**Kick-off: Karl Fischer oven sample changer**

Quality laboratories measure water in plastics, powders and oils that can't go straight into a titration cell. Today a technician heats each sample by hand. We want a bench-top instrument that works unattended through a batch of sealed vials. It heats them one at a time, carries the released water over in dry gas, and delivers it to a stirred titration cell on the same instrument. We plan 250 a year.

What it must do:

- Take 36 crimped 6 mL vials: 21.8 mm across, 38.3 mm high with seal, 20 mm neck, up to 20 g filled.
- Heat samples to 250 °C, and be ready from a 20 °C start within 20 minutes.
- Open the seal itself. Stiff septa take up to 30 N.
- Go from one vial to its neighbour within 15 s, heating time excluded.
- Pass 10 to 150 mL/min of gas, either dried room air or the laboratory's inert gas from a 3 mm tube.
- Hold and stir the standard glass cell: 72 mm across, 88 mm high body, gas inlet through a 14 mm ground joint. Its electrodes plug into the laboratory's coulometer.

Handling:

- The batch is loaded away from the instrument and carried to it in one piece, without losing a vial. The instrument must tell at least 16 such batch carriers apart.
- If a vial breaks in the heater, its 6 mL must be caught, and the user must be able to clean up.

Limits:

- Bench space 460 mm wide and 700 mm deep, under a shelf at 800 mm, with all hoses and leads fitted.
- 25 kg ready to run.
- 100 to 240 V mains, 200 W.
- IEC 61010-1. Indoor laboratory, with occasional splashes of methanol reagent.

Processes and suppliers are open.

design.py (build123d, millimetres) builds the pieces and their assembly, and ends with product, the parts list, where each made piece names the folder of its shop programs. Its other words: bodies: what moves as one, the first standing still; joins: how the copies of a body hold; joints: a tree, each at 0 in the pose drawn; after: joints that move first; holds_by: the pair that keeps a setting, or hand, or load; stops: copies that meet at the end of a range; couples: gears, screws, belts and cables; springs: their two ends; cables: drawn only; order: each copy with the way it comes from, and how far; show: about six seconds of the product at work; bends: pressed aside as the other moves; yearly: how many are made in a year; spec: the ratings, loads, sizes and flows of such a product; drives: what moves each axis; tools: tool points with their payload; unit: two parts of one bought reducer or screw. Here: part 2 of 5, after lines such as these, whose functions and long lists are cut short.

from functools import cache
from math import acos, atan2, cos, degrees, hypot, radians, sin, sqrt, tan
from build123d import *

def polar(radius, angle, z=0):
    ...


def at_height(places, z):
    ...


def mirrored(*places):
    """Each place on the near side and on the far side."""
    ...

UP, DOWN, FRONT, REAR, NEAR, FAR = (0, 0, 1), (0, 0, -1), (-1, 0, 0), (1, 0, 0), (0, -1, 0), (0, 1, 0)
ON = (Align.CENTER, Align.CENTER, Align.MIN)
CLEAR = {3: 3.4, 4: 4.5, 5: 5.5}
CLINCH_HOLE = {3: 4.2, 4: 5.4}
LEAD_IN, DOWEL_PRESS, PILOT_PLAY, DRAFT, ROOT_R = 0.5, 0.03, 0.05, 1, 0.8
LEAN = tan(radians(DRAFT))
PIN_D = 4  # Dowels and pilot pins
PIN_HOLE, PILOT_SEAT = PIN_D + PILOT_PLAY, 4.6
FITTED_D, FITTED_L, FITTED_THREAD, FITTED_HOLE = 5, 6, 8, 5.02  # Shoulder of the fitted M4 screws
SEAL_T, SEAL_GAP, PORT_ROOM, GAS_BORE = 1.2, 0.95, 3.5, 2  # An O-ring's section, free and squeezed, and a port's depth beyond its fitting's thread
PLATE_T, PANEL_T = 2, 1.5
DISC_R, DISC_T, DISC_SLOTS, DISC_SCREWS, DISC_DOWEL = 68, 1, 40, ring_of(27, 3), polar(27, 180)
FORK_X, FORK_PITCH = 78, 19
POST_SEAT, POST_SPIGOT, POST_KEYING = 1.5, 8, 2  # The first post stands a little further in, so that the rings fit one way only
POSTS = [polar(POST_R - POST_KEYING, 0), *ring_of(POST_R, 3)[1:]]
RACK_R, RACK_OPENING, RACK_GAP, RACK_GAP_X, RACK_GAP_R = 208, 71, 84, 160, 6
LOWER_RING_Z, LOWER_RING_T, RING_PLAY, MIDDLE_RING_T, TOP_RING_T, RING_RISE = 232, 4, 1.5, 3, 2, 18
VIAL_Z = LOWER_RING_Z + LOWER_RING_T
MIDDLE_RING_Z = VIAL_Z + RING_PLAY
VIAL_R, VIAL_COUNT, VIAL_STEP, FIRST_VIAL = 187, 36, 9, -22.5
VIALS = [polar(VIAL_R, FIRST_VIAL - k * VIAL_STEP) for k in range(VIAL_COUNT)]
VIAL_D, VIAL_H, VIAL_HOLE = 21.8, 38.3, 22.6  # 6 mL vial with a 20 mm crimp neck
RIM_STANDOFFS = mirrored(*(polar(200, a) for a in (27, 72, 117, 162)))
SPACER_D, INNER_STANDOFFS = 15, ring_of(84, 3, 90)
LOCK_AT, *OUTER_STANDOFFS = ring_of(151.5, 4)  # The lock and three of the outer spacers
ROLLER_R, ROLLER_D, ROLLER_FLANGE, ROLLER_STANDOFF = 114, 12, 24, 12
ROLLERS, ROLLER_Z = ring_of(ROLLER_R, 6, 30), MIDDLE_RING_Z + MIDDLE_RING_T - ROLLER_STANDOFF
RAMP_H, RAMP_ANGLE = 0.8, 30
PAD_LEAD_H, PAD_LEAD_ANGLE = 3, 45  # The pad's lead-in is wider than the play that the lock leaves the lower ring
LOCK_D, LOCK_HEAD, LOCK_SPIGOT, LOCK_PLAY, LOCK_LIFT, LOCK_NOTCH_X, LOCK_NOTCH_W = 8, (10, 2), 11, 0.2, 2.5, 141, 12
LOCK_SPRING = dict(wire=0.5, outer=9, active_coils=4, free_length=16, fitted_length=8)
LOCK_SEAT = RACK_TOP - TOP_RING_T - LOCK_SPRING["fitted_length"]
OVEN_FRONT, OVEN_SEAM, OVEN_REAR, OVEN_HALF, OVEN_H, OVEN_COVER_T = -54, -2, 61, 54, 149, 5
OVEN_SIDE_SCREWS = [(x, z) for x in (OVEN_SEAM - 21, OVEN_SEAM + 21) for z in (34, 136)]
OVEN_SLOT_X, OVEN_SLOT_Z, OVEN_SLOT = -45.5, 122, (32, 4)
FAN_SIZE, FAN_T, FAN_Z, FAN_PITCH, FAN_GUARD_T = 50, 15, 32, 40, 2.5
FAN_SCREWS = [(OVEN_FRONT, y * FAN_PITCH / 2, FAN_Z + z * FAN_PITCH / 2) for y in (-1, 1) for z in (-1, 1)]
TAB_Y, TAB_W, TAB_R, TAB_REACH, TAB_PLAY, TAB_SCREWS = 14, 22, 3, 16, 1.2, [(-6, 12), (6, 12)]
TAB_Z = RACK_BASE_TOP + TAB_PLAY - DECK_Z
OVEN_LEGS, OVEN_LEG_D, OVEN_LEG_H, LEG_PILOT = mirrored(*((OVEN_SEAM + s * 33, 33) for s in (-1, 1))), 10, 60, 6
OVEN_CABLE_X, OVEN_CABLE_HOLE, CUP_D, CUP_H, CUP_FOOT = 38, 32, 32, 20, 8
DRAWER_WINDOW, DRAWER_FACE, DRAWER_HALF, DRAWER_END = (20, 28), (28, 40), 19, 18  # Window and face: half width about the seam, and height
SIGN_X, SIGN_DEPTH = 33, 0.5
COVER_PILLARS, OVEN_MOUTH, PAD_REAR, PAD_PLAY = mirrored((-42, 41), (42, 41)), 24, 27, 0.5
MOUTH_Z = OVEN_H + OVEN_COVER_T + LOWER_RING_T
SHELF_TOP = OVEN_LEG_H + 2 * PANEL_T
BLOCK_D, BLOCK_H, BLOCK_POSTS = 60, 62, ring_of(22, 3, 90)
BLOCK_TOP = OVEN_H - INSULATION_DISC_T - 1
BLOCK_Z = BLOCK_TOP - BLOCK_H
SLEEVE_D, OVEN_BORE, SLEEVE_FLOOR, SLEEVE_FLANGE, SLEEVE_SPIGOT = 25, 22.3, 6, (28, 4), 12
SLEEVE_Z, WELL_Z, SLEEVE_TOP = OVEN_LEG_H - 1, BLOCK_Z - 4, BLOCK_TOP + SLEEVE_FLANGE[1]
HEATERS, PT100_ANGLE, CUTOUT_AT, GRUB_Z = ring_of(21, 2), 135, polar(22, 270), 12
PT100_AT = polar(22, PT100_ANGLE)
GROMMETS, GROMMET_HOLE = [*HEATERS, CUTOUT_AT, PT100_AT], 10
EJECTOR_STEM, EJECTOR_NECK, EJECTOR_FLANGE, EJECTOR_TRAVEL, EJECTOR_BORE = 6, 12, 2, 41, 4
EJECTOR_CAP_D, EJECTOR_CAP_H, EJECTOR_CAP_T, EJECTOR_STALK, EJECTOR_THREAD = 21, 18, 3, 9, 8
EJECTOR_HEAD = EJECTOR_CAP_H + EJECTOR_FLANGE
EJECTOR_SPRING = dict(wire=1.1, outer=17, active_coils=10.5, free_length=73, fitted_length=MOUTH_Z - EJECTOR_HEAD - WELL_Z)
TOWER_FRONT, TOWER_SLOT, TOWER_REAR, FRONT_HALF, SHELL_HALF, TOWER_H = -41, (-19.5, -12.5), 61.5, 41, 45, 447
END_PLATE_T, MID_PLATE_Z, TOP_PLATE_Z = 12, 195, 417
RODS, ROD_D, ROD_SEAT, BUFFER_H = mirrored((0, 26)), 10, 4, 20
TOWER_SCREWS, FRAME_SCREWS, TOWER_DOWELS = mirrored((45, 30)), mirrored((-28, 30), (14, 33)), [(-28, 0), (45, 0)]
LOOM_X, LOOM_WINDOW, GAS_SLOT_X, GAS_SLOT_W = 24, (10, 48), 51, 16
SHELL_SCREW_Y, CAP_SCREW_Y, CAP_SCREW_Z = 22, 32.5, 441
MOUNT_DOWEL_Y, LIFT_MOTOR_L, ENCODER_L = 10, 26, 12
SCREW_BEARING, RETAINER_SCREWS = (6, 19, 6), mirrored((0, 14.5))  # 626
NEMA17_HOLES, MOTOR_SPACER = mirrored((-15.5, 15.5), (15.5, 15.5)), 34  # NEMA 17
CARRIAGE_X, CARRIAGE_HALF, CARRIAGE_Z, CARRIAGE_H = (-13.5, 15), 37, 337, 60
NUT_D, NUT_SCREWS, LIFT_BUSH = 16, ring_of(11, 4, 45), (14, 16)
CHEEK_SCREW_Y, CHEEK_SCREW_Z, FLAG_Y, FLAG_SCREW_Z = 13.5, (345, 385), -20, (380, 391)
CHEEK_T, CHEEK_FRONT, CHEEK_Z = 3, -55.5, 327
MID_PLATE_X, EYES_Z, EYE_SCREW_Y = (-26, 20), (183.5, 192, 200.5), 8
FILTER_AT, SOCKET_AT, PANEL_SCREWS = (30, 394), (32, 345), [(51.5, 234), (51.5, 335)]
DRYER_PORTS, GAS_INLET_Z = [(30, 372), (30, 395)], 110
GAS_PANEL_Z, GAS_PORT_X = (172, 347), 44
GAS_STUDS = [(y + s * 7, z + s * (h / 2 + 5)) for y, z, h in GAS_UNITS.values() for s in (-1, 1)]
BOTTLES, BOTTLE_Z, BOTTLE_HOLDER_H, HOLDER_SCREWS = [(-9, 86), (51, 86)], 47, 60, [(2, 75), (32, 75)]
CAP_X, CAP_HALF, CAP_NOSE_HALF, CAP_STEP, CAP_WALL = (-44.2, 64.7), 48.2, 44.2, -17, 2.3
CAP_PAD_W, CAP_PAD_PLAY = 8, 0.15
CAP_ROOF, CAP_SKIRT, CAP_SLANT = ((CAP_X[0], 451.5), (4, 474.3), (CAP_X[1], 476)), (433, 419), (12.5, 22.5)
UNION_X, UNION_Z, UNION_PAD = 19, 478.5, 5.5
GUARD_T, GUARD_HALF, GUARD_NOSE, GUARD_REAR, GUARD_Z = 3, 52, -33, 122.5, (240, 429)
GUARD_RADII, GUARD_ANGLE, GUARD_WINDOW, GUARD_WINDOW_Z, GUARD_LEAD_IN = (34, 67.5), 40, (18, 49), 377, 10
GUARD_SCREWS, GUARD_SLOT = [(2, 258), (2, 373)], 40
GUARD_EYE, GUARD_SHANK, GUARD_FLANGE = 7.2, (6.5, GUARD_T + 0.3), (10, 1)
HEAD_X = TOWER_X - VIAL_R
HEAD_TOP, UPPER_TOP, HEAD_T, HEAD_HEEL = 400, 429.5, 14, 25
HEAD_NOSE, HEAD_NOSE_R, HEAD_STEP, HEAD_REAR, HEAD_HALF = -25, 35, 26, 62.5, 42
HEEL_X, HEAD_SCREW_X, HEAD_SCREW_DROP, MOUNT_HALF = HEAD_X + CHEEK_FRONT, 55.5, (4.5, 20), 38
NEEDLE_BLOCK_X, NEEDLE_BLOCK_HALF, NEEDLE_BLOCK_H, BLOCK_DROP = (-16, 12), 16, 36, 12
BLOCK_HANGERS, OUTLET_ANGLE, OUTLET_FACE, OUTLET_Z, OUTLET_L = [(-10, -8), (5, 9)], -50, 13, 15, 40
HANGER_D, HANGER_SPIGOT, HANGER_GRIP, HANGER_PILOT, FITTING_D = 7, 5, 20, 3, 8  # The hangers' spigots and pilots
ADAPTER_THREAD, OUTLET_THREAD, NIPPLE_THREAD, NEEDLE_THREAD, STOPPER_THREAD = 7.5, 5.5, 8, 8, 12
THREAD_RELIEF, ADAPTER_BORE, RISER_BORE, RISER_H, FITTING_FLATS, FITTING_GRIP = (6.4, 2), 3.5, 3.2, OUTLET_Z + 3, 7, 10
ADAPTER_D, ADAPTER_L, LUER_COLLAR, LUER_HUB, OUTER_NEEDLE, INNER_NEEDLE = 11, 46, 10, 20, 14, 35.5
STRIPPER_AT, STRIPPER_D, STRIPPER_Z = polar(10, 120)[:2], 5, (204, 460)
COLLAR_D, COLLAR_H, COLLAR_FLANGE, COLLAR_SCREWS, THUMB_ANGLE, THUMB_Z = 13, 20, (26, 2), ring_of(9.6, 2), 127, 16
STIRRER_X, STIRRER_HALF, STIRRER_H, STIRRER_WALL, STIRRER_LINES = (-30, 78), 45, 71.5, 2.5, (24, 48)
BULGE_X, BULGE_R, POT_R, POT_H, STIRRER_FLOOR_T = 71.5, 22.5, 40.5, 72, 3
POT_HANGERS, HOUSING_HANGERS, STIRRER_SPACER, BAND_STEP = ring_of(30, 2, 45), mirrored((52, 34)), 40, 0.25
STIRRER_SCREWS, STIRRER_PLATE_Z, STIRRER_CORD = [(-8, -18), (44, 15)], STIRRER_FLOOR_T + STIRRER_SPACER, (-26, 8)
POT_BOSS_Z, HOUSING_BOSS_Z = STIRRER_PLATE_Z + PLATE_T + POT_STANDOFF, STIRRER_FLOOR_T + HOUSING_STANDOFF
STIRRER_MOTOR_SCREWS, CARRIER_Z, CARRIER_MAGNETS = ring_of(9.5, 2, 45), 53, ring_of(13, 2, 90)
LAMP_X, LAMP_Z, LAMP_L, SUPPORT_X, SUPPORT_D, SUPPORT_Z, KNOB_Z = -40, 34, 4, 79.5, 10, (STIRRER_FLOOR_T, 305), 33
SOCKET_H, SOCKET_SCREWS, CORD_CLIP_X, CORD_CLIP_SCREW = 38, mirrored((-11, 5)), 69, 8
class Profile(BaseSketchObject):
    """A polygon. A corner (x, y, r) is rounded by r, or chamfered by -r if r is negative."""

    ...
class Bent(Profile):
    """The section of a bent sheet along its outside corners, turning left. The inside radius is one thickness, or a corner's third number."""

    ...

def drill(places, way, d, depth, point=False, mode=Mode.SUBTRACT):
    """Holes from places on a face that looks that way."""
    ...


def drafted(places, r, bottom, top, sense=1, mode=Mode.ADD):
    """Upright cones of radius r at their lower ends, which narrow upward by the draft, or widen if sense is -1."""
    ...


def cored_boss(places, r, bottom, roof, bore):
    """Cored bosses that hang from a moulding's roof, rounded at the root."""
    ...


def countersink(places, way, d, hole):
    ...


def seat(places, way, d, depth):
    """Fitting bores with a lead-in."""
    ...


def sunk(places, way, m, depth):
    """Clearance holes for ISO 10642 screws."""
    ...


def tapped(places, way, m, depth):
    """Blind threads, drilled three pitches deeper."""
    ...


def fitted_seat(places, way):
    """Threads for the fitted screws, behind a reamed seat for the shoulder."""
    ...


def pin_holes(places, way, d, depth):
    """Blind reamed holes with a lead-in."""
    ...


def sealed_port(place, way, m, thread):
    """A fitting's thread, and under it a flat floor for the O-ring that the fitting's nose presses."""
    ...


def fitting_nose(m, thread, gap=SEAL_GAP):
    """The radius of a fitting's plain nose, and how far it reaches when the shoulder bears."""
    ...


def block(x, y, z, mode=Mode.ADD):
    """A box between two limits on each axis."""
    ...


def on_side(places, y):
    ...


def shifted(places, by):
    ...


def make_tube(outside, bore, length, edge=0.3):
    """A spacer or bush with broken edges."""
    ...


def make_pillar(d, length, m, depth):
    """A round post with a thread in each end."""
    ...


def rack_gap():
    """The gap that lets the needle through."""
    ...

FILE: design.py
def keyed_gap(rear, play=0):
    """The lower ring's gap with the lock's notch, or the pad that fills both with that much play."""
    front, half, tip, narrow, r = RACK_GAP_X + play, RACK_GAP / 2 - play, LOCK_NOTCH_X + play, LOCK_NOTCH_W / 2 - play, RACK_GAP_R - play
    near = [(tip, -narrow, r), (front, -narrow, r + 2 * play), (front, -half, r), (rear, -half, r)]
    with BuildSketch(mode=Mode.PRIVATE) as gap:
        Profile(*near, *((x, -y, r) for x, y, r in near[::-1]))
    return gap.sketch


def rack_ring(inner_r):
    """The outline that the three rings share."""
    with BuildSketch(mode=Mode.PRIVATE) as ring:
        Circle(RACK_R)
        Circle(inner_r, mode=Mode.SUBTRACT)
        add(rack_gap(), mode=Mode.SUBTRACT)
        fillet([v for v in ring.vertices() if v.X > RACK_R - 10], 3)
    return ring.sketch


def make_top_ring():
    with BuildPart() as ring:
        extrude(rack_ring(RACK_OPENING), TOP_RING_T)
        drill(VIALS, DOWN, VIAL_HOLE, TOP_RING_T)
        drill(RIM_STANDOFFS + OUTER_STANDOFFS + INNER_STANDOFFS, DOWN, CLINCH_HOLE[3], TOP_RING_T)
    return ring.part


def make_middle_ring():
    """Guides the vials' feet and slides them over the lower ring."""
    with BuildPart() as ring:
        extrude(rack_ring(RACK_OPENING), MIDDLE_RING_T)
        drill(VIALS, DOWN, VIAL_HOLE, MIDDLE_RING_T)
        sunk(RIM_STANDOFFS + OUTER_STANDOFFS, DOWN, 3, MIDDLE_RING_T)
        drill(INNER_STANDOFFS, DOWN, CLEAR[3], MIDDLE_RING_T)
        drill(ROLLERS, DOWN, CLINCH_HOLE[3], MIDDLE_RING_T)
        drill(POSTS, DOWN, POST_SPIGOT + PILOT_PLAY, MIDDLE_RING_T)
        drill([LOCK_AT], DOWN, LOCK_SPIGOT + LOCK_PLAY, MIDDLE_RING_T)
        with BuildSketch():
            for k in range(6):
                SlotArc(Edge.make_circle(126, start_angle=60 * k - 17, end_angle=60 * k + 17), 34)
        extrude(amount=MIDDLE_RING_T, mode=Mode.SUBTRACT)
    return ring.part


def make_lower_ring():
    """The floor that the vials stand on. It hangs on the rack's rollers, and the oven cover's pad, which fills its gap, keeps it from turning.
    When the rack is lifted off, the lock pin drops into the notch and holds gap over gap."""
    with BuildPart() as ring:
        extrude(rack_ring(ROLLER_R + ROLLER_D / 2 + 0.3), LOWER_RING_T)
        extrude(keyed_gap(2 * RACK_R), LOWER_RING_T, mode=Mode.SUBTRACT)
        extrude(Pos(0, 0, LOWER_RING_T - RAMP_H) * keyed_gap(2 * RACK_R), RAMP_H, taper=RAMP_ANGLE - 90, mode=Mode.SUBTRACT)
    return ring.part


def make_ring_roller():
    """Its flange carries the lower ring's inner edge, and its neck centres it."""
    bore, flange, top = CLINCH_HOLE[3] / 2 + 0.1, LOWER_RING_Z - ROLLER_Z, MIDDLE_RING_Z - ROLLER_Z - 0.3
    with BuildPart() as roller:
        with BuildSketch(Plane.XZ):
            Profile((bore, 0), (ROLLER_FLANGE / 2, 0, -LEAD_IN), (ROLLER_FLANGE / 2, flange, -LEAD_IN), (ROLLER_D / 2, flange), (ROLLER_D / 2, top, -LEAD_IN), (bore, top))
        revolve(axis=Axis.Z)
    return roller.part


def make_ring_spacer():
    return make_tube(SPACER_D, 4.5, RING_RISE - TOP_RING_T)


def make_lock_housing():
    """Stands between the bright rings like a spacer, and stops the pin level with the lower ring's underside. The origin is its shoulder."""
    r, spigot, low, high = SPACER_D / 2, LOCK_SPIGOT / 2, 0.2 - MIDDLE_RING_T, RING_RISE - TOP_RING_T
    with BuildPart() as housing:
        with BuildSketch(Plane.XZ):
            Profile((0, low), (spigot, low, -0.3), (spigot, 0), (r, 0, -0.3), (r, high, -0.3), (0, high))
        revolve(axis=Axis.Z)
        drill([(0, 0, high)], UP, LOCK_D + LOCK_PLAY, high - low)
        seat([(0, 0, high)], UP, LOCK_HEAD[0] + LOCK_PLAY, LOCK_SPRING["fitted_length"] + LOCK_HEAD[1] + LOWER_RING_T)
    return housing.part


def make_lock_pin():
    """On the machine the oven cover's tongue holds it up, and it slides over the lower ring like a vial. The origin is its foot."""
    r, head, guide, seat_z = LOCK_D / 2, LOCK_HEAD[0] / 2, LOCK_SPRING["outer"] / 2 - 1, LOCK_SEAT - VIAL_Z
    under, top = seat_z - LOCK_HEAD[1], seat_z + LOCK_SPRING["fitted_length"] - LOCK_LIFT
    with BuildPart() as pin:
        with BuildSketch(Plane.XZ):
            Profile((0, 0), (r, 0, -LEAD_IN), (r, under), (head, under, -0.3), (head, seat_z), (guide, seat_z), (guide, top, -LEAD_IN), (0, top))
        revolve(axis=Axis.Z)
    return pin.part


def make_lock_spring():
    return make_spring(**LOCK_SPRING)


# ---------------------------------------------------------------- Oven

def make_oven_frame():
    """One of the two angles that carry the oven's covers; its origin is under their seam."""
    half = OVEN_HALF - PANEL_T
    with BuildPart() as frame:
        with BuildSketch(Plane.YZ):
            Bent(PANEL_T, (-half, OVEN_H - 5), (-half, 0), (-27, 0))
        extrude(amount=39, both=True)
        block((-DRAWER_WINDOW[0], DRAWER_WINDOW[0]), (-half, -27), (0, DRAWER_WINDOW[1]), Mode.SUBTRACT)  # Lets the cup's drawer through
        drill(at_height(shifted(OVEN_LEGS[:2], (-OVEN_SEAM, 0)), 0), DOWN, LEG_PILOT + 0.3, PANEL_T)
        drill(on_side(shifted(OVEN_SIDE_SCREWS, (-OVEN_SEAM, 0)), -half), NEAR, CLINCH_HOLE[3], PANEL_T)
    return frame.part


TAB_HOLES = [(OVEN_FRONT, TAB_Y + y, TAB_Z + z) for y, z in TAB_SCREWS]


def make_oven_front():
    with BuildPart() as cover:
        with BuildSketch():
            Bent(PANEL_T, (OVEN_SEAM - 0.2, OVEN_HALF), (OVEN_FRONT, OVEN_HALF), (OVEN_FRONT, -OVEN_HALF), (OVEN_SEAM - 0.2, -OVEN_HALF))
        extrude(amount=OVEN_H)
        drill(on_side(OVEN_SIDE_SCREWS[:2], -OVEN_HALF), NEAR, CLEAR[3], 2 * OVEN_HALF)
        block((OVEN_SEAM - DRAWER_WINDOW[0], OVEN_SEAM), (-OVEN_HALF, PANEL_T - OVEN_HALF), (0, DRAWER_WINDOW[1]), Mode.SUBTRACT)
        with BuildSketch(Plane.XZ):
            with Locations((OVEN_SLOT_X, OVEN_SLOT_Z)):
                SlotOverall(*OVEN_SLOT, rotation=90)
        extrude(amount=OVEN_HALF, both=True, mode=Mode.SUBTRACT)
        with BuildSketch(Plane.YZ.offset(OVEN_FRONT)):
            with Locations((0, OVEN_SLOT_Z + 4)), GridLocations(10, 1, 9, 1):
                SlotOverall(24, OVEN_SLOT[1], rotation=90)
            with Locations((0, FAN_Z)):
                Circle(FAN_SIZE / 2 - 2)
        extrude(amount=PANEL_T, mode=Mode.SUBTRACT)
        drill(FAN_SCREWS, FRONT, CLEAR[3], PANEL_T)
        drill(TAB_HOLES, FRONT, CLINCH_HOLE[3], PANEL_T)
    return cover.part


def make_oven_rear():
    with BuildPart() as cover:
        with BuildSketch():
            Bent(PANEL_T, (OVEN_SEAM + 0.2, -OVEN_HALF), (OVEN_REAR, -OVEN_HALF), (OVEN_REAR, OVEN_HALF), (OVEN_SEAM + 0.2, OVEN_HALF))
        extrude(amount=OVEN_H)
        drill(on_side(OVEN_SIDE_SCREWS[2:], -OVEN_HALF), NEAR, CLEAR[3], 2 * OVEN_HALF)
        block((OVEN_SEAM, OVEN_SEAM + DRAWER_WINDOW[0]), (-OVEN_HALF, PANEL_T - OVEN_HALF), (0, DRAWER_WINDOW[1]), Mode.SUBTRACT)
    return cover.part


def make_index_tab():
    """Reaches over the rack base's rim, so that the rack goes on and comes off only at home."""
    with BuildPart() as tab:
        with BuildSketch(Plane.XZ):
            Bent(PLATE_T, (-TAB_REACH, 0), (0, 0), (0, 17))
        extrude(amount=TAB_W / 2, both=True)
        fillet(tab.edges().filter_by(Axis.Z).group_by(Axis.X)[0], TAB_R)
        drill([(0, y, z) for y, z in TAB_SCREWS], REAR, CLEAR[3], PLATE_T)
    return tab.part


def make_oven_leg():
    """Its pilots enter deck and shelf; the origin is the lower shoulder."""
    r, pilot, low, high = OVEN_LEG_D / 2, LEG_PILOT / 2, 0.2 - PANEL_T - PLATE_T, OVEN_LEG_H + PANEL_T - 0.2
    with BuildPart() as leg:
        with BuildSketch(Plane.XZ):
            Profile((0, low), (pilot, low, -0.3), (pilot, 0), (r, 0, -LEAD_IN), (r, OVEN_LEG_H, -LEAD_IN), (pilot, OVEN_LEG_H), (pilot, high, -0.3), (0, high))
        revolve(axis=Axis.Z)
        tapped([(0, 0, low)], DOWN, 4, 11)
        tapped([(0, 0, high)], UP, 4, 11)
    return leg.part


def make_drip_cup():
    """Holds what runs out of a broken vial. Its foot stands loose in the drawer; the origin is on the drawer."""
    r, low = CUP_D / 2, 0.2 - PANEL_T
    with BuildPart() as cup:
        with BuildSketch(Plane.XZ):
            Profile((0, low), (CUP_FOOT / 2, low, -LEAD_IN), (CUP_FOOT / 2, 0), (r, 0, -LEAD_IN), (r, CUP_H, -0.3), (r - 2, CUP_H), (r - 2, 2), (0, 2))
        revolve(axis=Axis.Z)
    return cup.part


def make_cup_drawer():
    """Carries the drip cup out through the oven's near side, and closes the window there. The origin is on the deck, under the covers' seam."""
    (half, top), face = DRAWER_FACE, -OVEN_HALF - PANEL_T
    with BuildPart() as drawer:
        with BuildSketch(Plane.YZ):
            Bent(PANEL_T, (face, top), (face, 0), (DRAWER_END, 0))
        extrude(amount=DRAWER_HALF, both=True)
        block((-half, half), (face, -OVEN_HALF), (3 * PANEL_T, top))
        drill(on_side(shifted(OVEN_SIDE_SCREWS[::2], (-OVEN_SEAM, 0)), face), NEAR, CLEAR[3], PANEL_T)
        drill([(-OVEN_SEAM, 0, PANEL_T)], UP, CUP_FOOT + 0.5, PANEL_T)
    return drawer.part


def make_oven_shelf():
    """Carries block, insulation and cover, and centres the sleeve; the fan's air and the leads pass its holes."""
    with BuildPart() as shelf:
        with BuildSketch():
            RectangleRounded(98, 96, 6)
            Circle((SLEEVE_SPIGOT + PILOT_PLAY) / 2, mode=Mode.SUBTRACT)
            with Locations(*OVEN_LEGS):
                Circle((LEG_PILOT + PILOT_PLAY) / 2, mode=Mode.SUBTRACT)
            with Locations(*BLOCK_POSTS, *COVER_PILLARS):
                Circle(CLEAR[3] / 2, mode=Mode.SUBTRACT)
            with Locations(polar(22, 45)):
                Circle(7, mode=Mode.SUBTRACT)
            with Locations(*GROMMETS):
                Circle(GROMMET_HOLE / 2, mode=Mode.SUBTRACT)
        extrude(amount=PANEL_T)
    return shelf.part


def make_block_post():
    return make_tube(6, 3.2, BLOCK_Z - SHELF_TOP)


def make_cover_pillar():
    return make_pillar(8, OVEN_H - SHELF_TOP, 3, 9)


def make_oven_block():
    with BuildPart() as oven:
        with BuildSketch(Plane.XZ):
            Profile((SLEEVE_D / 2, 0), (BLOCK_D / 2, 0, -LEAD_IN), (BLOCK_D / 2, BLOCK_H, -LEAD_IN), (SLEEVE_D / 2, BLOCK_H, -LEAD_IN))
        revolve(axis=Axis.Z)
        tapped(BLOCK_POSTS, DOWN, 3, 11)
        tapped([CUTOUT_AT], DOWN, 4, 8)
        drill(HEATERS, DOWN, 8.05, 52, point=True)
        drill([PT100_AT], DOWN, 4.1, 32, point=True)
        for angle, depth in ((0, 9), (180, 9), (PT100_ANGLE, 8)):
            drill([polar(BLOCK_D / 2, angle, GRUB_Z)], polar(1, angle), 3, depth)
    return oven.part


def make_oven_sleeve():
    """Hangs in the block by its flange, and lifts out with the ejector for cleaning. Its spigot is centred in the shelf. Heights are the oven's."""
    r, flange, spigot, stem, under = SLEEVE_D / 2 - 0.02, SLEEVE_FLANGE[0] / 2, SLEEVE_SPIGOT / 2 - 0.02, EJECTOR_STEM / 2 + 0.1, WELL_Z - SLEEVE_FLOOR
    with BuildPart() as sleeve:
        with BuildSketch(Plane.XZ):
            Profile((stem, SLEEVE_Z), (spigot, SLEEVE_Z, -LEAD_IN), (spigot, under), (r, under, -1), (r, BLOCK_TOP), (flange, BLOCK_TOP), (flange, SLEEVE_TOP),
                    (OVEN_BORE / 2, SLEEVE_TOP, -1.5), (OVEN_BORE / 2, WELL_Z), (stem, WELL_Z))
        revolve(axis=Axis.Z)
    return sleeve.part


EJECTOR_CLIP = MOUTH_Z - SLEEVE_Z
EJECTOR_L = EJECTOR_CLIP + 4


def make_ejector():
    """Lifts the vial back to the vials' floor. Its flange guides it and seats the spring; the thin stainless stem draws little heat. The origin is the cap's top."""
    r, neck, head, clip, stop = EJECTOR_STEM / 2, EJECTOR_NECK / 2, OVEN_BORE / 2 - 0.15, -EJECTOR_CLIP, WELL_Z + EJECTOR_TRAVEL - MOUTH_Z
    with BuildPart() as ejector:
        with BuildSketch(Plane.XZ):
            Profile((0, -EJECTOR_L), (r, -EJECTOR_L, -LEAD_IN), (r, clip - 0.75), (2.5, clip - 0.75), (2.5, clip), (r, clip), (r, stop), (neck, stop, -LEAD_IN), (neck, -EJECTOR_HEAD),
                    (head, -EJECTOR_HEAD, -0.3), (head, -EJECTOR_CAP_H, -0.3), (0, -EJECTOR_CAP_H))
        revolve(axis=Axis.Z)
        tapped([(0, 0, -EJECTOR_CAP_H)], UP, 8, EJECTOR_THREAD + 4)
    return ejector.part


def make_ejector_cap():
    """Closes the oven level with the vials' floor. On its slender stalk and the insulation round that, it stays as cool as the cover.
    A needle that comes without a vial enters its bore. The origin is its top."""
    r, stalk, relief, shoulder = EJECTOR_CAP_D / 2, EJECTOR_STALK / 2, THREAD_RELIEF[0] / 2, -EJECTOR_CAP_H
    run_out, end = shoulder - THREAD_RELIEF[1], shoulder - EJECTOR_THREAD
    with BuildPart() as cap:
        with BuildSketch(Plane.XZ):
            Profile((0, end), (4, end, -0.8), (4, run_out), (relief, run_out), (relief, shoulder), (stalk, shoulder), (stalk, -EJECTOR_CAP_T), (r, -EJECTOR_CAP_T, -0.3),
                    (r, -1), (r - 2.5, 0), (0, 0))
        revolve(axis=Axis.Z)
        drill([(0, 0, 0)], UP, EJECTOR_BORE, -end)
    return cap.part


def make_spring(wire, outer, fitted_length, **_):
    return make_tube(outer, outer - 2 * wire, fitted_length, 0)


def make_ejector_spring():
    return make_spring(**EJECTOR_SPRING)


def make_oven_cover():
    """Stands on four pillars, clear of the hot block. Its pad lies level with the lower ring and takes the vials over to the ejector; the pad's tongue lifts the lock pin.
    As the rack is put on, the lead-in round the pad turns the lower ring into place."""
    top = OVEN_COVER_T + LOWER_RING_T
    with BuildPart() as cover:
        with BuildSketch():
            with Locations(((OVEN_FRONT + OVEN_REAR) / 2, 0)):
                RectangleRounded(OVEN_REAR - OVEN_FRONT - 1, 2 * OVEN_HALF - 1, 3)
        extrude(amount=OVEN_COVER_T)
        extrude(Pos(-VIAL_R, 0) * keyed_gap(VIAL_R + PAD_REAR, PAD_PLAY), top - PAD_LEAD_H)
        extrude(cover.faces().sort_by(Axis.Z)[-1], PAD_LEAD_H, taper=90 - PAD_LEAD_ANGLE)
        drill([(0, 0, 0)], DOWN, OVEN_MOUTH, top)
        countersink([(0, 0, top)], UP, OVEN_MOUTH + 2, OVEN_MOUTH)
        sunk(at_height(COVER_PILLARS, OVEN_COVER_T), UP, 3, OVEN_COVER_T)
        with BuildSketch(Plane.XY.offset(OVEN_COVER_T)):  # The hot-surface sign, upright for a user in front
            Profile((SIGN_X, -12, 1.5), (SIGN_X + 20.8, 0, 1.5), (SIGN_X, 12, 1.5))
            Profile((SIGN_X + 1, -10.3, 0.7), (SIGN_X + 18.8, 0, 0.7), (SIGN_X + 1, 10.3, 0.7), mode=Mode.SUBTRACT)
            with Locations((SIGN_X + 3.5, 0)):
                Rectangle(0.9, 12)
            for y in (-3, 0, 3):
                wave = [(SIGN_X + 5 + k, y + 0.7 * sin(radians(60 * k))) for k in range(7)]
                Profile(*((a, b - 0.45) for a, b in wave), *((a, b + 0.45) for a, b in wave[::-1]))
        extrude(amount=-SIGN_DEPTH, mode=Mode.SUBTRACT)
    return cover.part


# ---------------------------------------------------------------- Tower and lift

PLATE_FRONT, PLATE_REAR = TOWER_FRONT + PANEL_T, TOWER_REAR - PANEL_T
SHELL_SCREW_Z = (END_PLATE_T / 2, TOP_PLATE_Z + END_PLATE_T / 2)
LIFT_FORK = (CARRIAGE_X[1] + 0.5, FLAG_Y)
LIFT_FORK_SCREWS = [(LIFT_FORK[0], FLAG_Y + s * FORK_PITCH / 2) for s in (-1, 1)]


def end_plate():
    """What foot and top plate share: the outline of the tower's inside, and the threads for its covers."""
    narrow, wide = FRONT_HALF - PANEL_T - 0.3, SHELL_HALF - PANEL_T - 0.3
    with BuildSketch(mode=Mode.PRIVATE) as outline:
        Profile((PLATE_FRONT, -narrow, 3), (-12, -narrow, 8), (-4, -wide, 3), (PLATE_REAR, -wide, 3), (PLATE_REAR, wide, 3), (-4, wide, 3), (-12, narrow, 8), (PLATE_FRONT, narrow, 3))
    extrude(outline.sketch, END_PLATE_T)
    tapped(mirrored((PLATE_FRONT, SHELL_SCREW_Y, END_PLATE_T / 2)), FRONT, 4, 10)
    tapped(mirrored((PLATE_REAR, SHELL_SCREW_Y, END_PLATE_T / 2)), REAR, 4, 10)


def make_tower_foot():
    with BuildPart() as foot:
        end_plate()
        seat(at_height(RODS, END_PLATE_T), UP, ROD_D + 0.02, ROD_SEAT)
        sunk(at_height(RODS, 0), DOWN, 5, END_PLATE_T)
        drill(at_height(TOWER_SCREWS + FRAME_SCREWS, 0), DOWN, 5, END_PLATE_T)
        seat(at_height(TOWER_DOWELS, 0), DOWN, PIN_D - DOWEL_PRESS, END_PLATE_T)
        with BuildSketch():
            with Locations((LOOM_X, 0)):
                RectangleRounded(*LOOM_WINDOW, 4.5)
        extrude(amount=END_PLATE_T, mode=Mode.SUBTRACT)
    return foot.part


def make_top_plate():
    with BuildPart() as plate:
        end_plate()
        seat(at_height(RODS, 0), DOWN, ROD_D + 0.02, ROD_SEAT)
        drill(at_height(RODS, 0), DOWN, CLEAR[5], END_PLATE_T)
        seat([(0, 0, END_PLATE_T)], UP, SCREW_BEARING[1], SCREW_BEARING[2])
        drill([(0, 0, 0)], DOWN, 16, END_PLATE_T)
        drill(at_height(RETAINER_SCREWS, 0), DOWN, 3, END_PLATE_T)
        drill(at_height(LIFT_FORK_SCREWS, 0), DOWN, CLEAR[3], END_PLATE_T)
        pin_holes(mirrored((PLATE_FRONT, MOUNT_DOWEL_Y, END_PLATE_T / 2)), FRONT, PIN_HOLE, 7)
        with BuildSketch():  # Open to the rear, so that the gas hose comes off with the shell
            SlotCenterPoint((PLATE_REAR, 0), (GAS_SLOT_X, 0), GAS_SLOT_W)
        extrude(amount=END_PLATE_T, mode=Mode.SUBTRACT)
    return plate.part


def make_bearing_retainer():
    with BuildPart() as retainer:
        with BuildSketch():
            RectangleRounded(24, 39, 6)
            Circle(8, mode=Mode.SUBTRACT)
            with Locations(*RETAINER_SCREWS):
                Circle(CLEAR[3] / 2, mode=Mode.SUBTRACT)
        extrude(amount=PLATE_T)
    return retainer.part

def make_middle_plate():
    """Clamped on the rods; carries the motor, the floating bearing and the vial sensor."""
    half = RODS[1][1] + ROD_D / 2 + 8
    with BuildPart() as plate:
        with BuildSketch():
            Profile((MID_PLATE_X[0], -16, 3), (-12, -half, 4), (MID_PLATE_X[1], -half, 4), (MID_PLATE_X[1], half, 4), (-12, half, 4), (MID_PLATE_X[0], 16, 3))
        extrude(amount=END_PLATE_T)
        seat(at_height(RODS, END_PLATE_T), UP, ROD_D + 0.05, END_PLATE_T)
        seat([(0, 0, END_PLATE_T)], UP, SCREW_BEARING[1], SCREW_BEARING[2] + 1)
        drill([(0, 0, 0)], DOWN, 16, END_PLATE_T)
        drill(at_height(NEMA17_HOLES, 0), DOWN, CLEAR[3], END_PLATE_T)
        drill([(0, -half, END_PLATE_T / 2)], NEAR, 4, 12)
        drill([(0, half, END_PLATE_T / 2)], FAR, 4, 12)
        tapped(mirrored((MID_PLATE_X[0], EYE_SCREW_Y, END_PLATE_T / 2)), FRONT, 3, 9)
    return plate.part


def make_carriage():
    with BuildPart() as carriage:
        with BuildSketch():
            with Locations((sum(CARRIAGE_X) / 2, 0)):
                Rectangle(CARRIAGE_X[1] - CARRIAGE_X[0], 2 * CARRIAGE_HALF)
        extrude(amount=CARRIAGE_H)
        seat(at_height(RODS, CARRIAGE_H), UP, LIFT_BUSH[0], CARRIAGE_H)
        countersink(at_height(RODS, 0), DOWN, LIFT_BUSH[0] + 2 * LEAD_IN, LIFT_BUSH[0])
        seat([(0, 0, CARRIAGE_H)], UP, NUT_D + 0.1, CARRIAGE_H)
        tapped(at_height(NUT_SCREWS, CARRIAGE_H), UP, 3, 9)
        fitted_seat(mirrored(*((CARRIAGE_X[0], CHEEK_SCREW_Y, z - CARRIAGE_Z) for z in CHEEK_SCREW_Z)), FRONT)
        tapped([(CARRIAGE_X[1], FLAG_Y, z - CARRIAGE_Z) for z in FLAG_SCREW_Z], REAR, 3, 6)
    return carriage.part


def make_home_flag():
    with BuildPart() as flag:
        with BuildSketch():
            Profile((-5, -5, 1), (5, -5, 1), (5, 27, 1), (-5, 27, 1))
            with Locations((0, 0), (0, FLAG_SCREW_Z[1] - FLAG_SCREW_Z[0])):
                Circle(CLEAR[3] / 2, mode=Mode.SUBTRACT)
        extrude(amount=DISC_T)
    return flag.part


def make_far_cheek():
    """Reaches from the carriage out through the tower's slot to the head. Fitted screws locate it at both ends."""
    outer, high = HEAD_HALF + CHEEK_T, HEAD_TOP - CHEEK_Z
    with BuildPart() as cheek:
        with BuildSketch():
            Bent(CHEEK_T, (CARRIAGE_X[0], 7), (CARRIAGE_X[0], outer), (CHEEK_FRONT, outer))
        extrude(amount=high)
        with BuildSketch(Plane.XZ):
            Profile((CHEEK_FRONT, 0), (TOWER_FRONT + 1, 0), (CHEEK_FRONT, high - HEAD_HEEL - 2))
        extrude(amount=-outer, mode=Mode.SUBTRACT)
        drill([(CARRIAGE_X[0], CHEEK_SCREW_Y, z - CHEEK_Z) for z in CHEEK_SCREW_Z], REAR, FITTED_HOLE, CHEEK_T)
        drill([(HEAD_SCREW_X - HEAD_X, outer, high - drop) for drop in HEAD_SCREW_DROP], FAR, FITTED_HOLE, CHEEK_T)
    return cheek.part


def make_near_cheek():
    with BuildPart() as cheek:
        add(make_far_cheek())
        mirror(about=Plane.XZ, mode=Mode.REPLACE)
    return cheek.part


def make_tower_front():
    with BuildPart() as front:
        with BuildSketch():
            Bent(PANEL_T, (TOWER_SLOT[0], FRONT_HALF), (TOWER_FRONT, FRONT_HALF), (TOWER_FRONT, -FRONT_HALF), (TOWER_SLOT[0], -FRONT_HALF))
        extrude(amount=TOWER_H)
        drill(mirrored(*((TOWER_FRONT, SHELL_SCREW_Y, z) for z in SHELL_SCREW_Z)), FRONT, CLEAR[4], PANEL_T)
        drill(mirrored((TOWER_FRONT, CAP_SCREW_Y, CAP_SCREW_Z)), FRONT, CLINCH_HOLE[3], PANEL_T)
        drill([(TOWER_FRONT, 0, z) for z in EYES_Z], FRONT, 5.5, PANEL_T)
        drill(mirrored((TOWER_FRONT, MOUNT_DOWEL_Y, SHELL_SCREW_Z[1])), FRONT, CLEAR[4], PANEL_T)
    return front.part


def make_tower_shell():
    with BuildPart() as shell:
        with BuildSketch():
            Bent(PANEL_T, (TOWER_SLOT[1], -SHELL_HALF), (TOWER_REAR, -SHELL_HALF), (TOWER_REAR, SHELL_HALF), (TOWER_SLOT[1], SHELL_HALF))
        extrude(amount=TOWER_H)
        drill(on_side(GUARD_SCREWS, -SHELL_HALF), NEAR, CLINCH_HOLE[4], 2 * SHELL_HALF)
        drill(on_side(PANEL_SCREWS, -SHELL_HALF), NEAR, CLEAR[3], 2 * SHELL_HALF)
        drill(on_side([FILTER_AT], -SHELL_HALF), NEAR, 8.3, PANEL_T)
        drill(on_side([SOCKET_AT], -SHELL_HALF), NEAR, 12.3, PANEL_T)
        drill(on_side(DRYER_PORTS, SHELL_HALF), FAR, 8.3, PANEL_T)
        drill(on_side(HOLDER_SCREWS, SHELL_HALF), FAR, CLINCH_HOLE[4], PANEL_T)
        drill(mirrored(*((TOWER_REAR, SHELL_SCREW_Y, z) for z in SHELL_SCREW_Z)), REAR, CLEAR[4], PANEL_T)
        drill(mirrored((TOWER_REAR, CAP_SCREW_Y, CAP_SCREW_Z)), REAR, CLINCH_HOLE[3], PANEL_T)
        drill([(TOWER_REAR, 0, GAS_INLET_Z)], REAR, 8.3, PANEL_T)
        with BuildSketch(Plane.YZ.offset(TOWER_REAR)):
            with Locations((0, 60), (0, 385)), GridLocations(1, 9, 1, 4):
                SlotOverall(56, 3)
        extrude(amount=-PANEL_T, mode=Mode.SUBTRACT)
    return shell.part


def make_gas_panel():
    half = SHELL_HALF - PANEL_T
    with BuildPart() as panel:
        with BuildSketch():
            Bent(PANEL_T, (PLATE_REAR - 15, -half), (PLATE_REAR, -half), (PLATE_REAR, half), (PLATE_REAR - 15, half))
        extrude(amount=GAS_PANEL_Z[1] - GAS_PANEL_Z[0])
        drill([(x, -half, z - GAS_PANEL_Z[0]) for x, z in PANEL_SCREWS], NEAR, CLINCH_HOLE[3], 2 * half)
        drill([(PLATE_REAR, y, z - GAS_PANEL_Z[0]) for y, z in GAS_STUDS], REAR, 3, PANEL_T)
    return panel.part


def make_bottle_holder():
    """Its origin is on the tower's far side, under the bottles."""
    reach, span = BOTTLES[0][1] - SHELL_HALF + 33, (BOTTLES[0][0] - 33, BOTTLES[1][0] + 33)
    with BuildPart() as holder:
        with BuildSketch(Plane.YZ.offset(span[0])):
            Bent(PLATE_T, (reach, BOTTLE_HOLDER_H), (0, BOTTLE_HOLDER_H), (0, -PLATE_T), (reach, -PLATE_T))
        extrude(amount=span[1] - span[0])
        fillet(holder.edges().filter_by(Axis.Z).group_by(Axis.Y)[-1], 20)
        drill([(x, y - SHELL_HALF, BOTTLE_HOLDER_H) for x, y in BOTTLES], UP, 57, PLATE_T)
        drill([(x, 0, z - BOTTLE_Z) for x, z in HOLDER_SCREWS], NEAR, CLEAR[4], PLATE_T)
    return holder.part


def cap_body(wall):
    """The cap's outside, or the room that lies a wall's thickness inside it. Heights are from the skirt's lower edge."""
    (x0, z0), (x1, z1), (x2, z2) = [(x, z - CAP_SKIRT[1] - wall * lean) for (x, z), lean in zip(CAP_ROOF, (1.2, 1, 1))]
    front, rear, nose, half, step, r = CAP_X[0] + wall, CAP_X[1] - wall, CAP_NOSE_HALF - wall, CAP_HALF - wall, CAP_STEP + wall / 2, 2 if wall else 3.5
    with BuildPart(mode=Mode.PRIVATE) as body:
        with BuildSketch():
            Profile((front, -nose, r), (step - 2, -nose, 1), (step + 1, -half, 4), (rear, -half, r), (rear, half, r), (step + 1, half, 4), (step - 2, nose, 1), (front, nose, r))
        extrude(amount=65, taper=DRAFT)
        with BuildSketch(Plane.XZ):
            with BuildLine():
                ThreePointArc((x0, z0), (x1, z1), (x2, z2))
                Polyline((x2, z2), (x2, 70), (x0, 70), (x0, z0))
            make_face()
        extrude(amount=CAP_HALF, both=True, mode=Mode.SUBTRACT)
        fillet(max(body.faces(), key=lambda face: face.center().Z).edges(), ROOT_R if wall else 2.2)
    return body.part


def make_cap_moulding():
    skirt, pad, screws = CAP_SKIRT[0] - CAP_SKIRT[1], UNION_Z - CAP_SKIRT[1], SHELL_SCREW_Z[1] - CAP_SKIRT[1]
    top = TOWER_H - CAP_SKIRT[1]
    with BuildPart(mode=Mode.PRIVATE) as room:
        add(cap_body(CAP_WALL))
        with BuildSketch(*(Plane.XZ.offset(y) for y in (-CAP_SCREW_Y, CAP_SCREW_Y))):  # Pads that bear on the tower under the screws
            for x, out in ((TOWER_FRONT, -1), (TOWER_REAR, 1)):
                face = [(x + out * (CAP_PAD_PLAY + LEAN / 2 * (top - z)), z) for z in (skirt + 4, 65)]
                Profile((x + out * CAP_WALL, skirt + 1), (x + out, skirt + 1), *face, (x + out * CAP_WALL, 65))
        extrude(amount=CAP_PAD_W / 2, both=True, mode=Mode.SUBTRACT)
    with BuildPart() as cap:
        add(cap_body(0))
        drafted([(UNION_X, 0)], 8.5, pad - 4.5, pad)
        add(room.part, mode=Mode.SUBTRACT)
        with BuildSketch(Plane.XZ):
            Profile((CAP_X[0], 0), (CAP_SLANT[1], 0), (CAP_SLANT[0], skirt, 2), (CAP_X[0], skirt))
        extrude(amount=CAP_HALF, both=True, mode=Mode.SUBTRACT)
        drafted([(UNION_X, 0)], 8.5, pad - UNION_PAD, pad - 2.5, -1)
        drafted([(UNION_X, 0)], 4.25, pad - UNION_PAD, pad, mode=Mode.SUBTRACT)
        with BuildSketch(Plane.YZ.offset(CAP_X[1])):
            for y in (-SHELL_SCREW_Y, SHELL_SCREW_Y):
                Profile((y - 5.5, 0), (y + 5.5, 0), (y + 4.5, screws + 4.5, 4), (y - 4.5, screws + 4.5, 4))
        extrude(amount=TOWER_REAR - CAP_X[1], mode=Mode.SUBTRACT)
    return cap.part


def make_cap():
    with BuildPart() as cap:
        add(make_cap_moulding())
        drill(mirrored((CAP_X[0], CAP_SCREW_Y, CAP_SCREW_Z - CAP_SKIRT[1])), FRONT, 3.6, CAP_X[1] - CAP_X[0])
    return cap.part


def make_guard():
    """Hot-bent tinted acrylic about the needle, with a window for the heated tube. It hangs on bushes in the eyes of its slots, which are too narrow for them, so it cannot slide down."""
    nose_r, side_r = GUARD_RADII
    apex = GUARD_NOSE - (nose_r + GUARD_T) * (1 / cos(radians(GUARD_ANGLE)) - 1)
    knee, high = apex + GUARD_HALF * tan(radians(GUARD_ANGLE)), GUARD_Z[1] - GUARD_Z[0]
    centre = (knee + (side_r + GUARD_T) * tan(radians(45 - GUARD_ANGLE / 2)), GUARD_HALF - GUARD_T - side_r)
    lean = (GUARD_WINDOW[0] - centre[0]) / side_r
    corner, lean_in = (GUARD_WINDOW[0], -centre[1] - side_r * sqrt(1 - lean**2), 0), lean - GUARD_LEAD_IN / 2 / side_r
    with BuildPart(mode=Mode.PRIVATE) as windows:
        with BuildSketch(Plane.XY.offset(-1)):
            Profile((GUARD_WINDOW[0] - 5 * lean, GUARD_HALF - 9.5), (GUARD_WINDOW[1], GUARD_HALF - 9.5), (GUARD_WINDOW[1], GUARD_HALF + 1), (GUARD_WINDOW[0] + 5.5 * lean, GUARD_HALF + 1))
        extrude(amount=GUARD_WINDOW_Z - GUARD_Z[0] + 1)
        fillet([e for e in windows.edges().group_by(Axis.Z)[-1] if e.length < 15], 4)
        mirror(about=Plane.XZ, mode=Mode.REPLACE)
    with BuildPart() as guard:
        with BuildSketch():
            Bent(GUARD_T, (GUARD_REAR, GUARD_HALF), (knee, GUARD_HALF, side_r), (apex, 0, nose_r), (knee, -GUARD_HALF, side_r), (GUARD_REAR, -GUARD_HALF))
        extrude(amount=high)
        add(windows.part, mode=Mode.SUBTRACT)
        with BuildSketch(Plane(corner, x_dir=(1, lean_in, 0), z_dir=(lean_in, -1, 0))):
            Profile((-GUARD_LEAD_IN - 1, -1), (1, -1), (1, GUARD_LEAD_IN + 1))
        extrude(amount=2 * GUARD_T, both=True, mode=Mode.SUBTRACT)
        with BuildSketch(Plane.XZ):
            Profile((GUARD_REAR - 9, 0), (GUARD_REAR, 0), (GUARD_REAR, 10))
            Profile((GUARD_REAR - 20, high + 1), (GUARD_REAR - 20, high), (GUARD_REAR, high, 16), (GUARD_REAR, high - 20), (GUARD_REAR + 1, high - 20), (GUARD_REAR + 1, high + 1))
            with Locations(*((HEAD_X + x, z - GUARD_Z[0] + GUARD_SLOT / 2) for x, z in GUARD_SCREWS)):
                SlotCenterToCenter(GUARD_SLOT, CLEAR[4], rotation=90)
                with Locations((0, -GUARD_SLOT / 2)):
                    Circle(GUARD_EYE / 2)
        extrude(amount=GUARD_HALF, both=True, mode=Mode.SUBTRACT)
    return guard.part


def make_guard_bush():
    """Its shank is longer than the guard is thick and takes the screw's whole force, so that no acrylic is clamped. The origin is on the spacer."""
    (shank, long), (flange, thick), bore = GUARD_SHANK, GUARD_FLANGE, WASHERS[4][1] / 2
    with BuildPart() as bush:
        with BuildSketch(Plane.XZ):
            Profile((bore, 0), (shank / 2, 0, -0.3), (shank / 2, long), (flange / 2, long), (flange / 2, long + thick, -0.3), (bore, long + thick))
        revolve(axis=Axis.Z)
    return bush.part


# ---------------------------------------------------------------- Head

HEAD_STEP_T, FITTING_HOLE, MOUNT_FRONT = HEAD_T + 3, FITTING_D + 1, HEEL_X - 0.2


def head_plate(half, rod_hole):
    """The D-shaped plate with its stepped heel, hanging from z = 0. The inner needle's fitting passes its middle hole."""
    centre, knee = HEAD_NOSE + HEAD_NOSE_R, HEEL_X - 6
    touch = degrees(atan2(half, knee - centre) + acos(HEAD_NOSE_R / hypot(half, knee - centre)))
    x, y, _ = polar(HEAD_NOSE_R, touch)
    with BuildSketch(mode=Mode.PRIVATE) as outline:
        with BuildLine():
            ThreePointArc((centre + x, y), (HEAD_NOSE, 0), (centre + x, -y))
            Polyline((centre + x, -y), (knee, -half), (HEAD_REAR, -half), (HEAD_REAR, half), (knee, half), (centre + x, y))
        make_face()
    extrude(outline.sketch, HEAD_HEEL, dir=DOWN)
    block((HEAD_NOSE, HEAD_STEP), (-half, half), (-HEAD_HEEL, -HEAD_T), Mode.SUBTRACT)
    block((HEAD_STEP, HEEL_X), (-half, half), (-HEAD_HEEL, -HEAD_STEP_T), Mode.SUBTRACT)
    drill(at_height([STRIPPER_AT], 0), UP, rod_hole, HEAD_T)
    seat([(0, 0, 0)], UP, FITTING_HOLE, HEAD_T)


def head_screws(y):
    return [(HEAD_SCREW_X, y, -drop) for drop in HEAD_SCREW_DROP]


def make_head_plate():
    with BuildPart() as plate:
        head_plate(HEAD_HALF, STRIPPER_D + 2)
        drill(at_height(BLOCK_HANGERS, 0), UP, 3, HEAD_T)
        drill(at_height(BLOCK_HANGERS, -HEAD_T), DOWN, HANGER_SPIGOT + PILOT_PLAY, HANGER_PILOT + 0.5)
        fitted_seat(head_screws(-HEAD_HALF), NEAR)
        fitted_seat(head_screws(HEAD_HALF), FAR)
    return plate.part


def make_upper_plate():
    """Stands still and holds the stripper. It butts on the mount, which its two ears straddle."""
    half = HEAD_HALF + CHEEK_T
    with BuildPart() as plate:
        head_plate(half, STRIPPER_D + 0.5)
        with BuildSketch():
            with Locations((MOUNT_FRONT, 0)):
                RectangleRounded(30, 2 * MOUNT_HALF + 0.1, 4.5, align=(Align.MIN, Align.CENTER))
        extrude(amount=-HEAD_HEEL, mode=Mode.SUBTRACT)
        countersink([(0, 0, -HEAD_T)], DOWN, FITTING_HOLE + 2 * LEAD_IN, FITTING_HOLE)
        drill(at_height(shifted(COLLAR_SCREWS, STRIPPER_AT), 0), UP, 3, HEAD_T)
        drill(head_screws(-half), NEAR, CLEAR[4], 2 * half)
    return plate.part


MOUNT_REAR = HEAD_X + TOWER_FRONT
MOUNT_SCREWS = mirrored((MOUNT_FRONT, SHELL_SCREW_Y, SHELL_SCREW_Z[1] - UPPER_TOP))
MOUNT_DOWELS = mirrored((MOUNT_REAR, MOUNT_DOWEL_Y, SHELL_SCREW_Z[1] - UPPER_TOP))


def make_plate_mount():
    with BuildPart() as mount:
        with BuildSketch():
            Profile((MOUNT_FRONT, -MOUNT_HALF, 4.7), (MOUNT_REAR, -MOUNT_HALF), (MOUNT_REAR, MOUNT_HALF), (MOUNT_FRONT, MOUNT_HALF, 4.7))
        extrude(amount=-HEAD_HEEL)
        drill(MOUNT_SCREWS, FRONT, CLEAR[4], MOUNT_REAR - MOUNT_FRONT)
        drill(MOUNT_SCREWS, FRONT, 8, 4.5)
        pin_holes(MOUNT_DOWELS, REAR, PIN_D - DOWEL_PRESS, 8)
        tapped(head_screws(-MOUNT_HALF), NEAR, 4, 7)
        tapped(head_screws(MOUNT_HALF), FAR, 4, 7)
    return mount.part


OUTLET_WAY = polar(1, OUTLET_ANGLE)
OUTLET_PORT = polar(OUTLET_FACE, OUTLET_ANGLE, OUTLET_Z)


def make_needle_block():
    """The gas comes up round the inner needle and leaves by the port in the corner. Ports M6 and M8, each sealed by an O-ring on its floor."""
    (x0, x1), half = NEEDLE_BLOCK_X, NEEDLE_BLOCK_HALF
    c, s, _ = OUTLET_WAY
    with BuildPart() as holder:
        with BuildSketch():
            Profile((x0, -half, 1), ((OUTLET_FACE + half * s) / c, -half), (x1, (OUTLET_FACE - x1 * c) / s), (x1, half, 1), (x0, half, 1))
        extrude(amount=NEEDLE_BLOCK_H)
        drill([(0, 0, 0)], DOWN, GAS_BORE, NEEDLE_BLOCK_H)
        drill([(0, 0, 0)], DOWN, RISER_BORE, RISER_H)
        drill([OUTLET_PORT], OUTLET_WAY, GAS_BORE, OUTLET_FACE)
        sealed_port((0, 0, 0), DOWN, 8, ADAPTER_THREAD)
        sealed_port((0, 0, NEEDLE_BLOCK_H), UP, 6, NEEDLE_THREAD)
        sealed_port(OUTLET_PORT, OUTLET_WAY, 6, OUTLET_THREAD)
        drill(at_height([STRIPPER_AT], 0), DOWN, STRIPPER_D + 1, NEEDLE_BLOCK_H)
        drill(at_height(BLOCK_HANGERS, 0), DOWN, HANGER_SPIGOT + 0.02, NEEDLE_BLOCK_H)
        drill(at_height(BLOCK_HANGERS, 0), DOWN, 7.3, NEEDLE_BLOCK_H - HANGER_GRIP)
    return holder.part


def make_block_hanger():
    """Its spigot locates the block and takes the screw's whole force, so that no PTFE is clamped. The origin is the block's top."""
    r, spigot, top = HANGER_D / 2, HANGER_SPIGOT / 2, BLOCK_DROP + HANGER_PILOT
    with BuildPart() as hanger:
        with BuildSketch(Plane.XZ):
            Profile((1.6, -HANGER_GRIP), (spigot, -HANGER_GRIP, -0.3), (spigot, 0), (r, 0), (r, BLOCK_DROP), (spigot, BLOCK_DROP), (spigot, top, -0.3), (1.6, top))
        revolve(axis=Axis.Z)
    return hanger.part


def make_needle_adapter():
    """M8 above, M6 for the Luer-lock nipple below. The origin is its shoulder."""
    r, relief, run_out, (tip, top) = ADAPTER_D / 2, THREAD_RELIEF[0] / 2, THREAD_RELIEF[1], fitting_nose(8, ADAPTER_THREAD)
    with BuildPart() as adapter:
        with BuildSketch(Plane.XZ):
            Profile((0, -ADAPTER_L), (r, -ADAPTER_L, -LEAD_IN), (r, 0), (relief, 0), (relief, run_out), (4, run_out), (4, ADAPTER_THREAD, -LEAD_IN), (tip, ADAPTER_THREAD), (tip, top), (0, top))
        revolve(axis=Axis.Z)
        drill([(0, 0, top)], UP, GAS_BORE, top + ADAPTER_L)
        drill([(0, 0, top)], UP, ADAPTER_BORE, top + ADAPTER_L - NIPPLE_THREAD - PORT_ROOM - 4, point=True)
        sealed_port((0, 0, -ADAPTER_L), DOWN, 6, NIPPLE_THREAD)
    return adapter.part


def make_stripper_rod():
    with BuildPart() as rod:
        Cylinder(STRIPPER_D / 2, STRIPPER_Z[1] - STRIPPER_Z[0], align=ON)
        chamfer(rod.edges().filter_by(GeomType.CIRCLE), 0.3)
    return rod.part


def make_stripper_collar():
    flange_r, flange_t = COLLAR_FLANGE[0] / 2, COLLAR_FLANGE[1]
    with BuildPart() as collar:
        with BuildSketch(Plane.XZ):
            Profile((0, 0), (flange_r, 0), (flange_r, flange_t, -0.3), (COLLAR_D / 2, flange_t), (COLLAR_D / 2, COLLAR_H, -LEAD_IN), (0, COLLAR_H))
        revolve(axis=Axis.Z)
        seat([(0, 0, COLLAR_H)], UP, STRIPPER_D + 0.1, COLLAR_H)
        drill(COLLAR_SCREWS, DOWN, CLEAR[3], flange_t)
        drill([(-STRIPPER_AT[0], -STRIPPER_AT[1], 0)], DOWN, FITTING_HOLE, COLLAR_H)
        drill([polar(COLLAR_D / 2, THUMB_ANGLE, THUMB_Z)], polar(1, THUMB_ANGLE), 3, COLLAR_D / 2)
    return collar.part


# ---------------------------------------------------------------- Stirrer and cell

def stirrer_body(inset, bottom, top):
    """The housing's plan with its draft, between two heights."""
    inset += LEAN * bottom
    with BuildPart(mode=Mode.PRIVATE) as body:
        with BuildSketch(Plane.XY.offset(bottom)):
            with Locations((sum(STIRRER_X) / 2, 0)):
                RectangleRounded(STIRRER_X[1] - STIRRER_X[0] - 2 * inset, 2 * (STIRRER_HALF - inset), max(3 - inset, 1.5))
        extrude(amount=top - bottom, taper=DRAFT)
        drafted([(BULGE_X, 0)], BULGE_R - inset, bottom, top)
    return body.part


def housing_body():
    """Three bands, each a fine step inside the one below."""
    levels = (0, *STIRRER_LINES, STIRRER_H)
    with BuildPart(mode=Mode.PRIVATE) as body:
        for k in range(3):
            add(stirrer_body(k * BAND_STEP, levels[k], levels[k + 1]))
    return body.part


HOUSING_WALL, ROD_COLLAR = STIRRER_WALL + BAND_STEP, 6
FLOOR_SCREWS, CORD_CLIP_AT = POT_HANGERS + HOUSING_HANGERS + shifted(SOCKET_SCREWS, (SUPPORT_X, 0)), (CORD_CLIP_X, STIRRER_CORD[0] - CORD_CLIP_SCREW)


def make_housing_moulding():
    roof = STIRRER_H - STIRRER_WALL
    with BuildPart(mode=Mode.PRIVATE) as room:
        add(stirrer_body(HOUSING_WALL, 0, roof))
        fillet(room.faces().sort_by(Axis.Z)[-1].edges(), ROOT_R)
    with BuildPart() as housing:
        add(housing_body())
        add(room.part, mode=Mode.SUBTRACT)
        drafted([(0, 0)], POT_R + 0.25, 0, STIRRER_H, mode=Mode.SUBTRACT)
        cored_boss(HOUSING_HANGERS, 3.7, HOUSING_BOSS_Z, roof, 2)
        cored_boss([(SUPPORT_X, 0)], 6.6, roof - ROD_COLLAR, roof, SUPPORT_D / 2)
        drafted([(SUPPORT_X, 0)], SUPPORT_D / 2, roof - ROD_COLLAR, STIRRER_H, mode=Mode.SUBTRACT)
        with BuildSketch(Plane.YZ.offset(STIRRER_X[1])):
            y, z = STIRRER_CORD
            Profile((y - 3.2, 0), (y + 3.2, 0), (y + 2.6, z + 2.6, 2.4), (y - 2.6, z + 2.6, 2.4))
        extrude(amount=-HOUSING_WALL - 1, mode=Mode.SUBTRACT)
    return housing.part


def make_stirrer_housing():
    with BuildPart() as housing:
        add(make_housing_moulding())
        seat([(SUPPORT_X, 0, STIRRER_H)], UP, SUPPORT_D + 0.2, STIRRER_WALL + ROD_COLLAR)
        drill([(BULGE_X + BULGE_R, 0, KNOB_Z)], REAR, CLEAR[4], BULGE_X + BULGE_R - SUPPORT_X)
    return housing.part


def pot_body():
    with BuildPart(mode=Mode.PRIVATE) as body:
        drafted([(0, 0)], POT_R - LEAN * STIRRER_FLOOR_T, 0, POT_H - STIRRER_FLOOR_T)
        fillet(body.edges().sort_by(Axis.Z)[-1], 1.5)
    return body.part


def make_pot_moulding():
    """Its origin is on the floor plate."""
    roof, inner = POT_H - STIRRER_FLOOR_T - STIRRER_WALL, POT_R - STIRRER_WALL
    with BuildPart() as pot:
        add(pot_body())
        with BuildSketch(Plane.XZ):
            Profile((0, 0), (inner, 0), (inner - LEAN * roof, roof, ROOT_R), (0, roof))
        revolve(axis=Axis.Z, mode=Mode.SUBTRACT)
        cored_boss(POT_HANGERS, 3.7, POT_BOSS_Z - STIRRER_FLOOR_T, roof, 2)
        with BuildSketch(Plane.YZ.offset(POT_R)):
            Profile((-13, 0), (1, 0), (0, 18, 3), (-12, 18, 3))
        extrude(amount=-8, mode=Mode.SUBTRACT)
    return pot.part


def make_stirrer_pot():
    with BuildPart() as pot:
        add(make_pot_moulding())
        drill([(-POT_R, 0, LAMP_Z - STIRRER_FLOOR_T)], FRONT, 3.05, STIRRER_WALL + 1)
    return pot.part


def make_stirrer_floor():
    inset = HOUSING_WALL + 0.4
    with BuildPart() as floor:
        with BuildSketch():
            with Locations((sum(STIRRER_X) / 2, 0)):
                RectangleRounded(STIRRER_X[1] - STIRRER_X[0] - 2 * inset, 2 * (STIRRER_HALF - inset), 2)
            with Locations((BULGE_X, 0)):
                Circle(BULGE_R - inset)
            Circle(POT_R - 1)
        extrude(amount=STIRRER_FLOOR_T)
        sunk(at_height(FLOOR_SCREWS + [CORD_CLIP_AT], 0), DOWN, 3, STIRRER_FLOOR_T)
        drill(at_height(STIRRER_SCREWS, 0), DOWN, CLINCH_HOLE[4], STIRRER_FLOOR_T)
    return floor.part


def make_rod_socket():
    """The knob clamps the support rod in it, so that the housing bears none of that force."""
    with BuildPart() as socket:
        with BuildSketch():
            Profile((-16, -9, 2), (10, -9, -4), (10, 9, -4), (-16, 9, 2))
        extrude(amount=SOCKET_H)
        seat([(0, 0, SOCKET_H)], UP, SUPPORT_D + 0.1, SOCKET_H)
        tapped(at_height(SOCKET_SCREWS, 0), DOWN, 3, 7)
        drill([(10, 0, KNOB_Z - STIRRER_FLOOR_T)], REAR, 4, 10)
    return socket.part


def make_stirrer_bridge():
    with BuildPart() as bridge:
        with BuildSketch():
            SlotOverall(72, 26, rotation=45)
            Circle(5.2, mode=Mode.SUBTRACT)
            with Locations(*POT_HANGERS, *STIRRER_MOTOR_SCREWS):
                Circle(CLEAR[3] / 2, mode=Mode.SUBTRACT)
        extrude(amount=PLATE_T)
    return bridge.part


CARRIER_H, CARRIER_HUB = 14, 8


def make_magnet_carrier():
    with BuildPart() as carrier:
        with BuildSketch(Plane.XZ):
            Profile((0, 0), (7, 0, -LEAD_IN), (7, CARRIER_HUB), (20, CARRIER_HUB, -0.3), (20, CARRIER_H, -0.3), (0, CARRIER_H))
        revolve(axis=Axis.Z)
        seat([(0, 0, 0)], DOWN, 4.02, CARRIER_H)
        drill(at_height(CARRIER_MAGNETS, CARRIER_H), UP, 10.1, 4)
        drill([(7, 0, CARRIER_HUB / 2)], REAR, 3, 7)
    return carrier.part
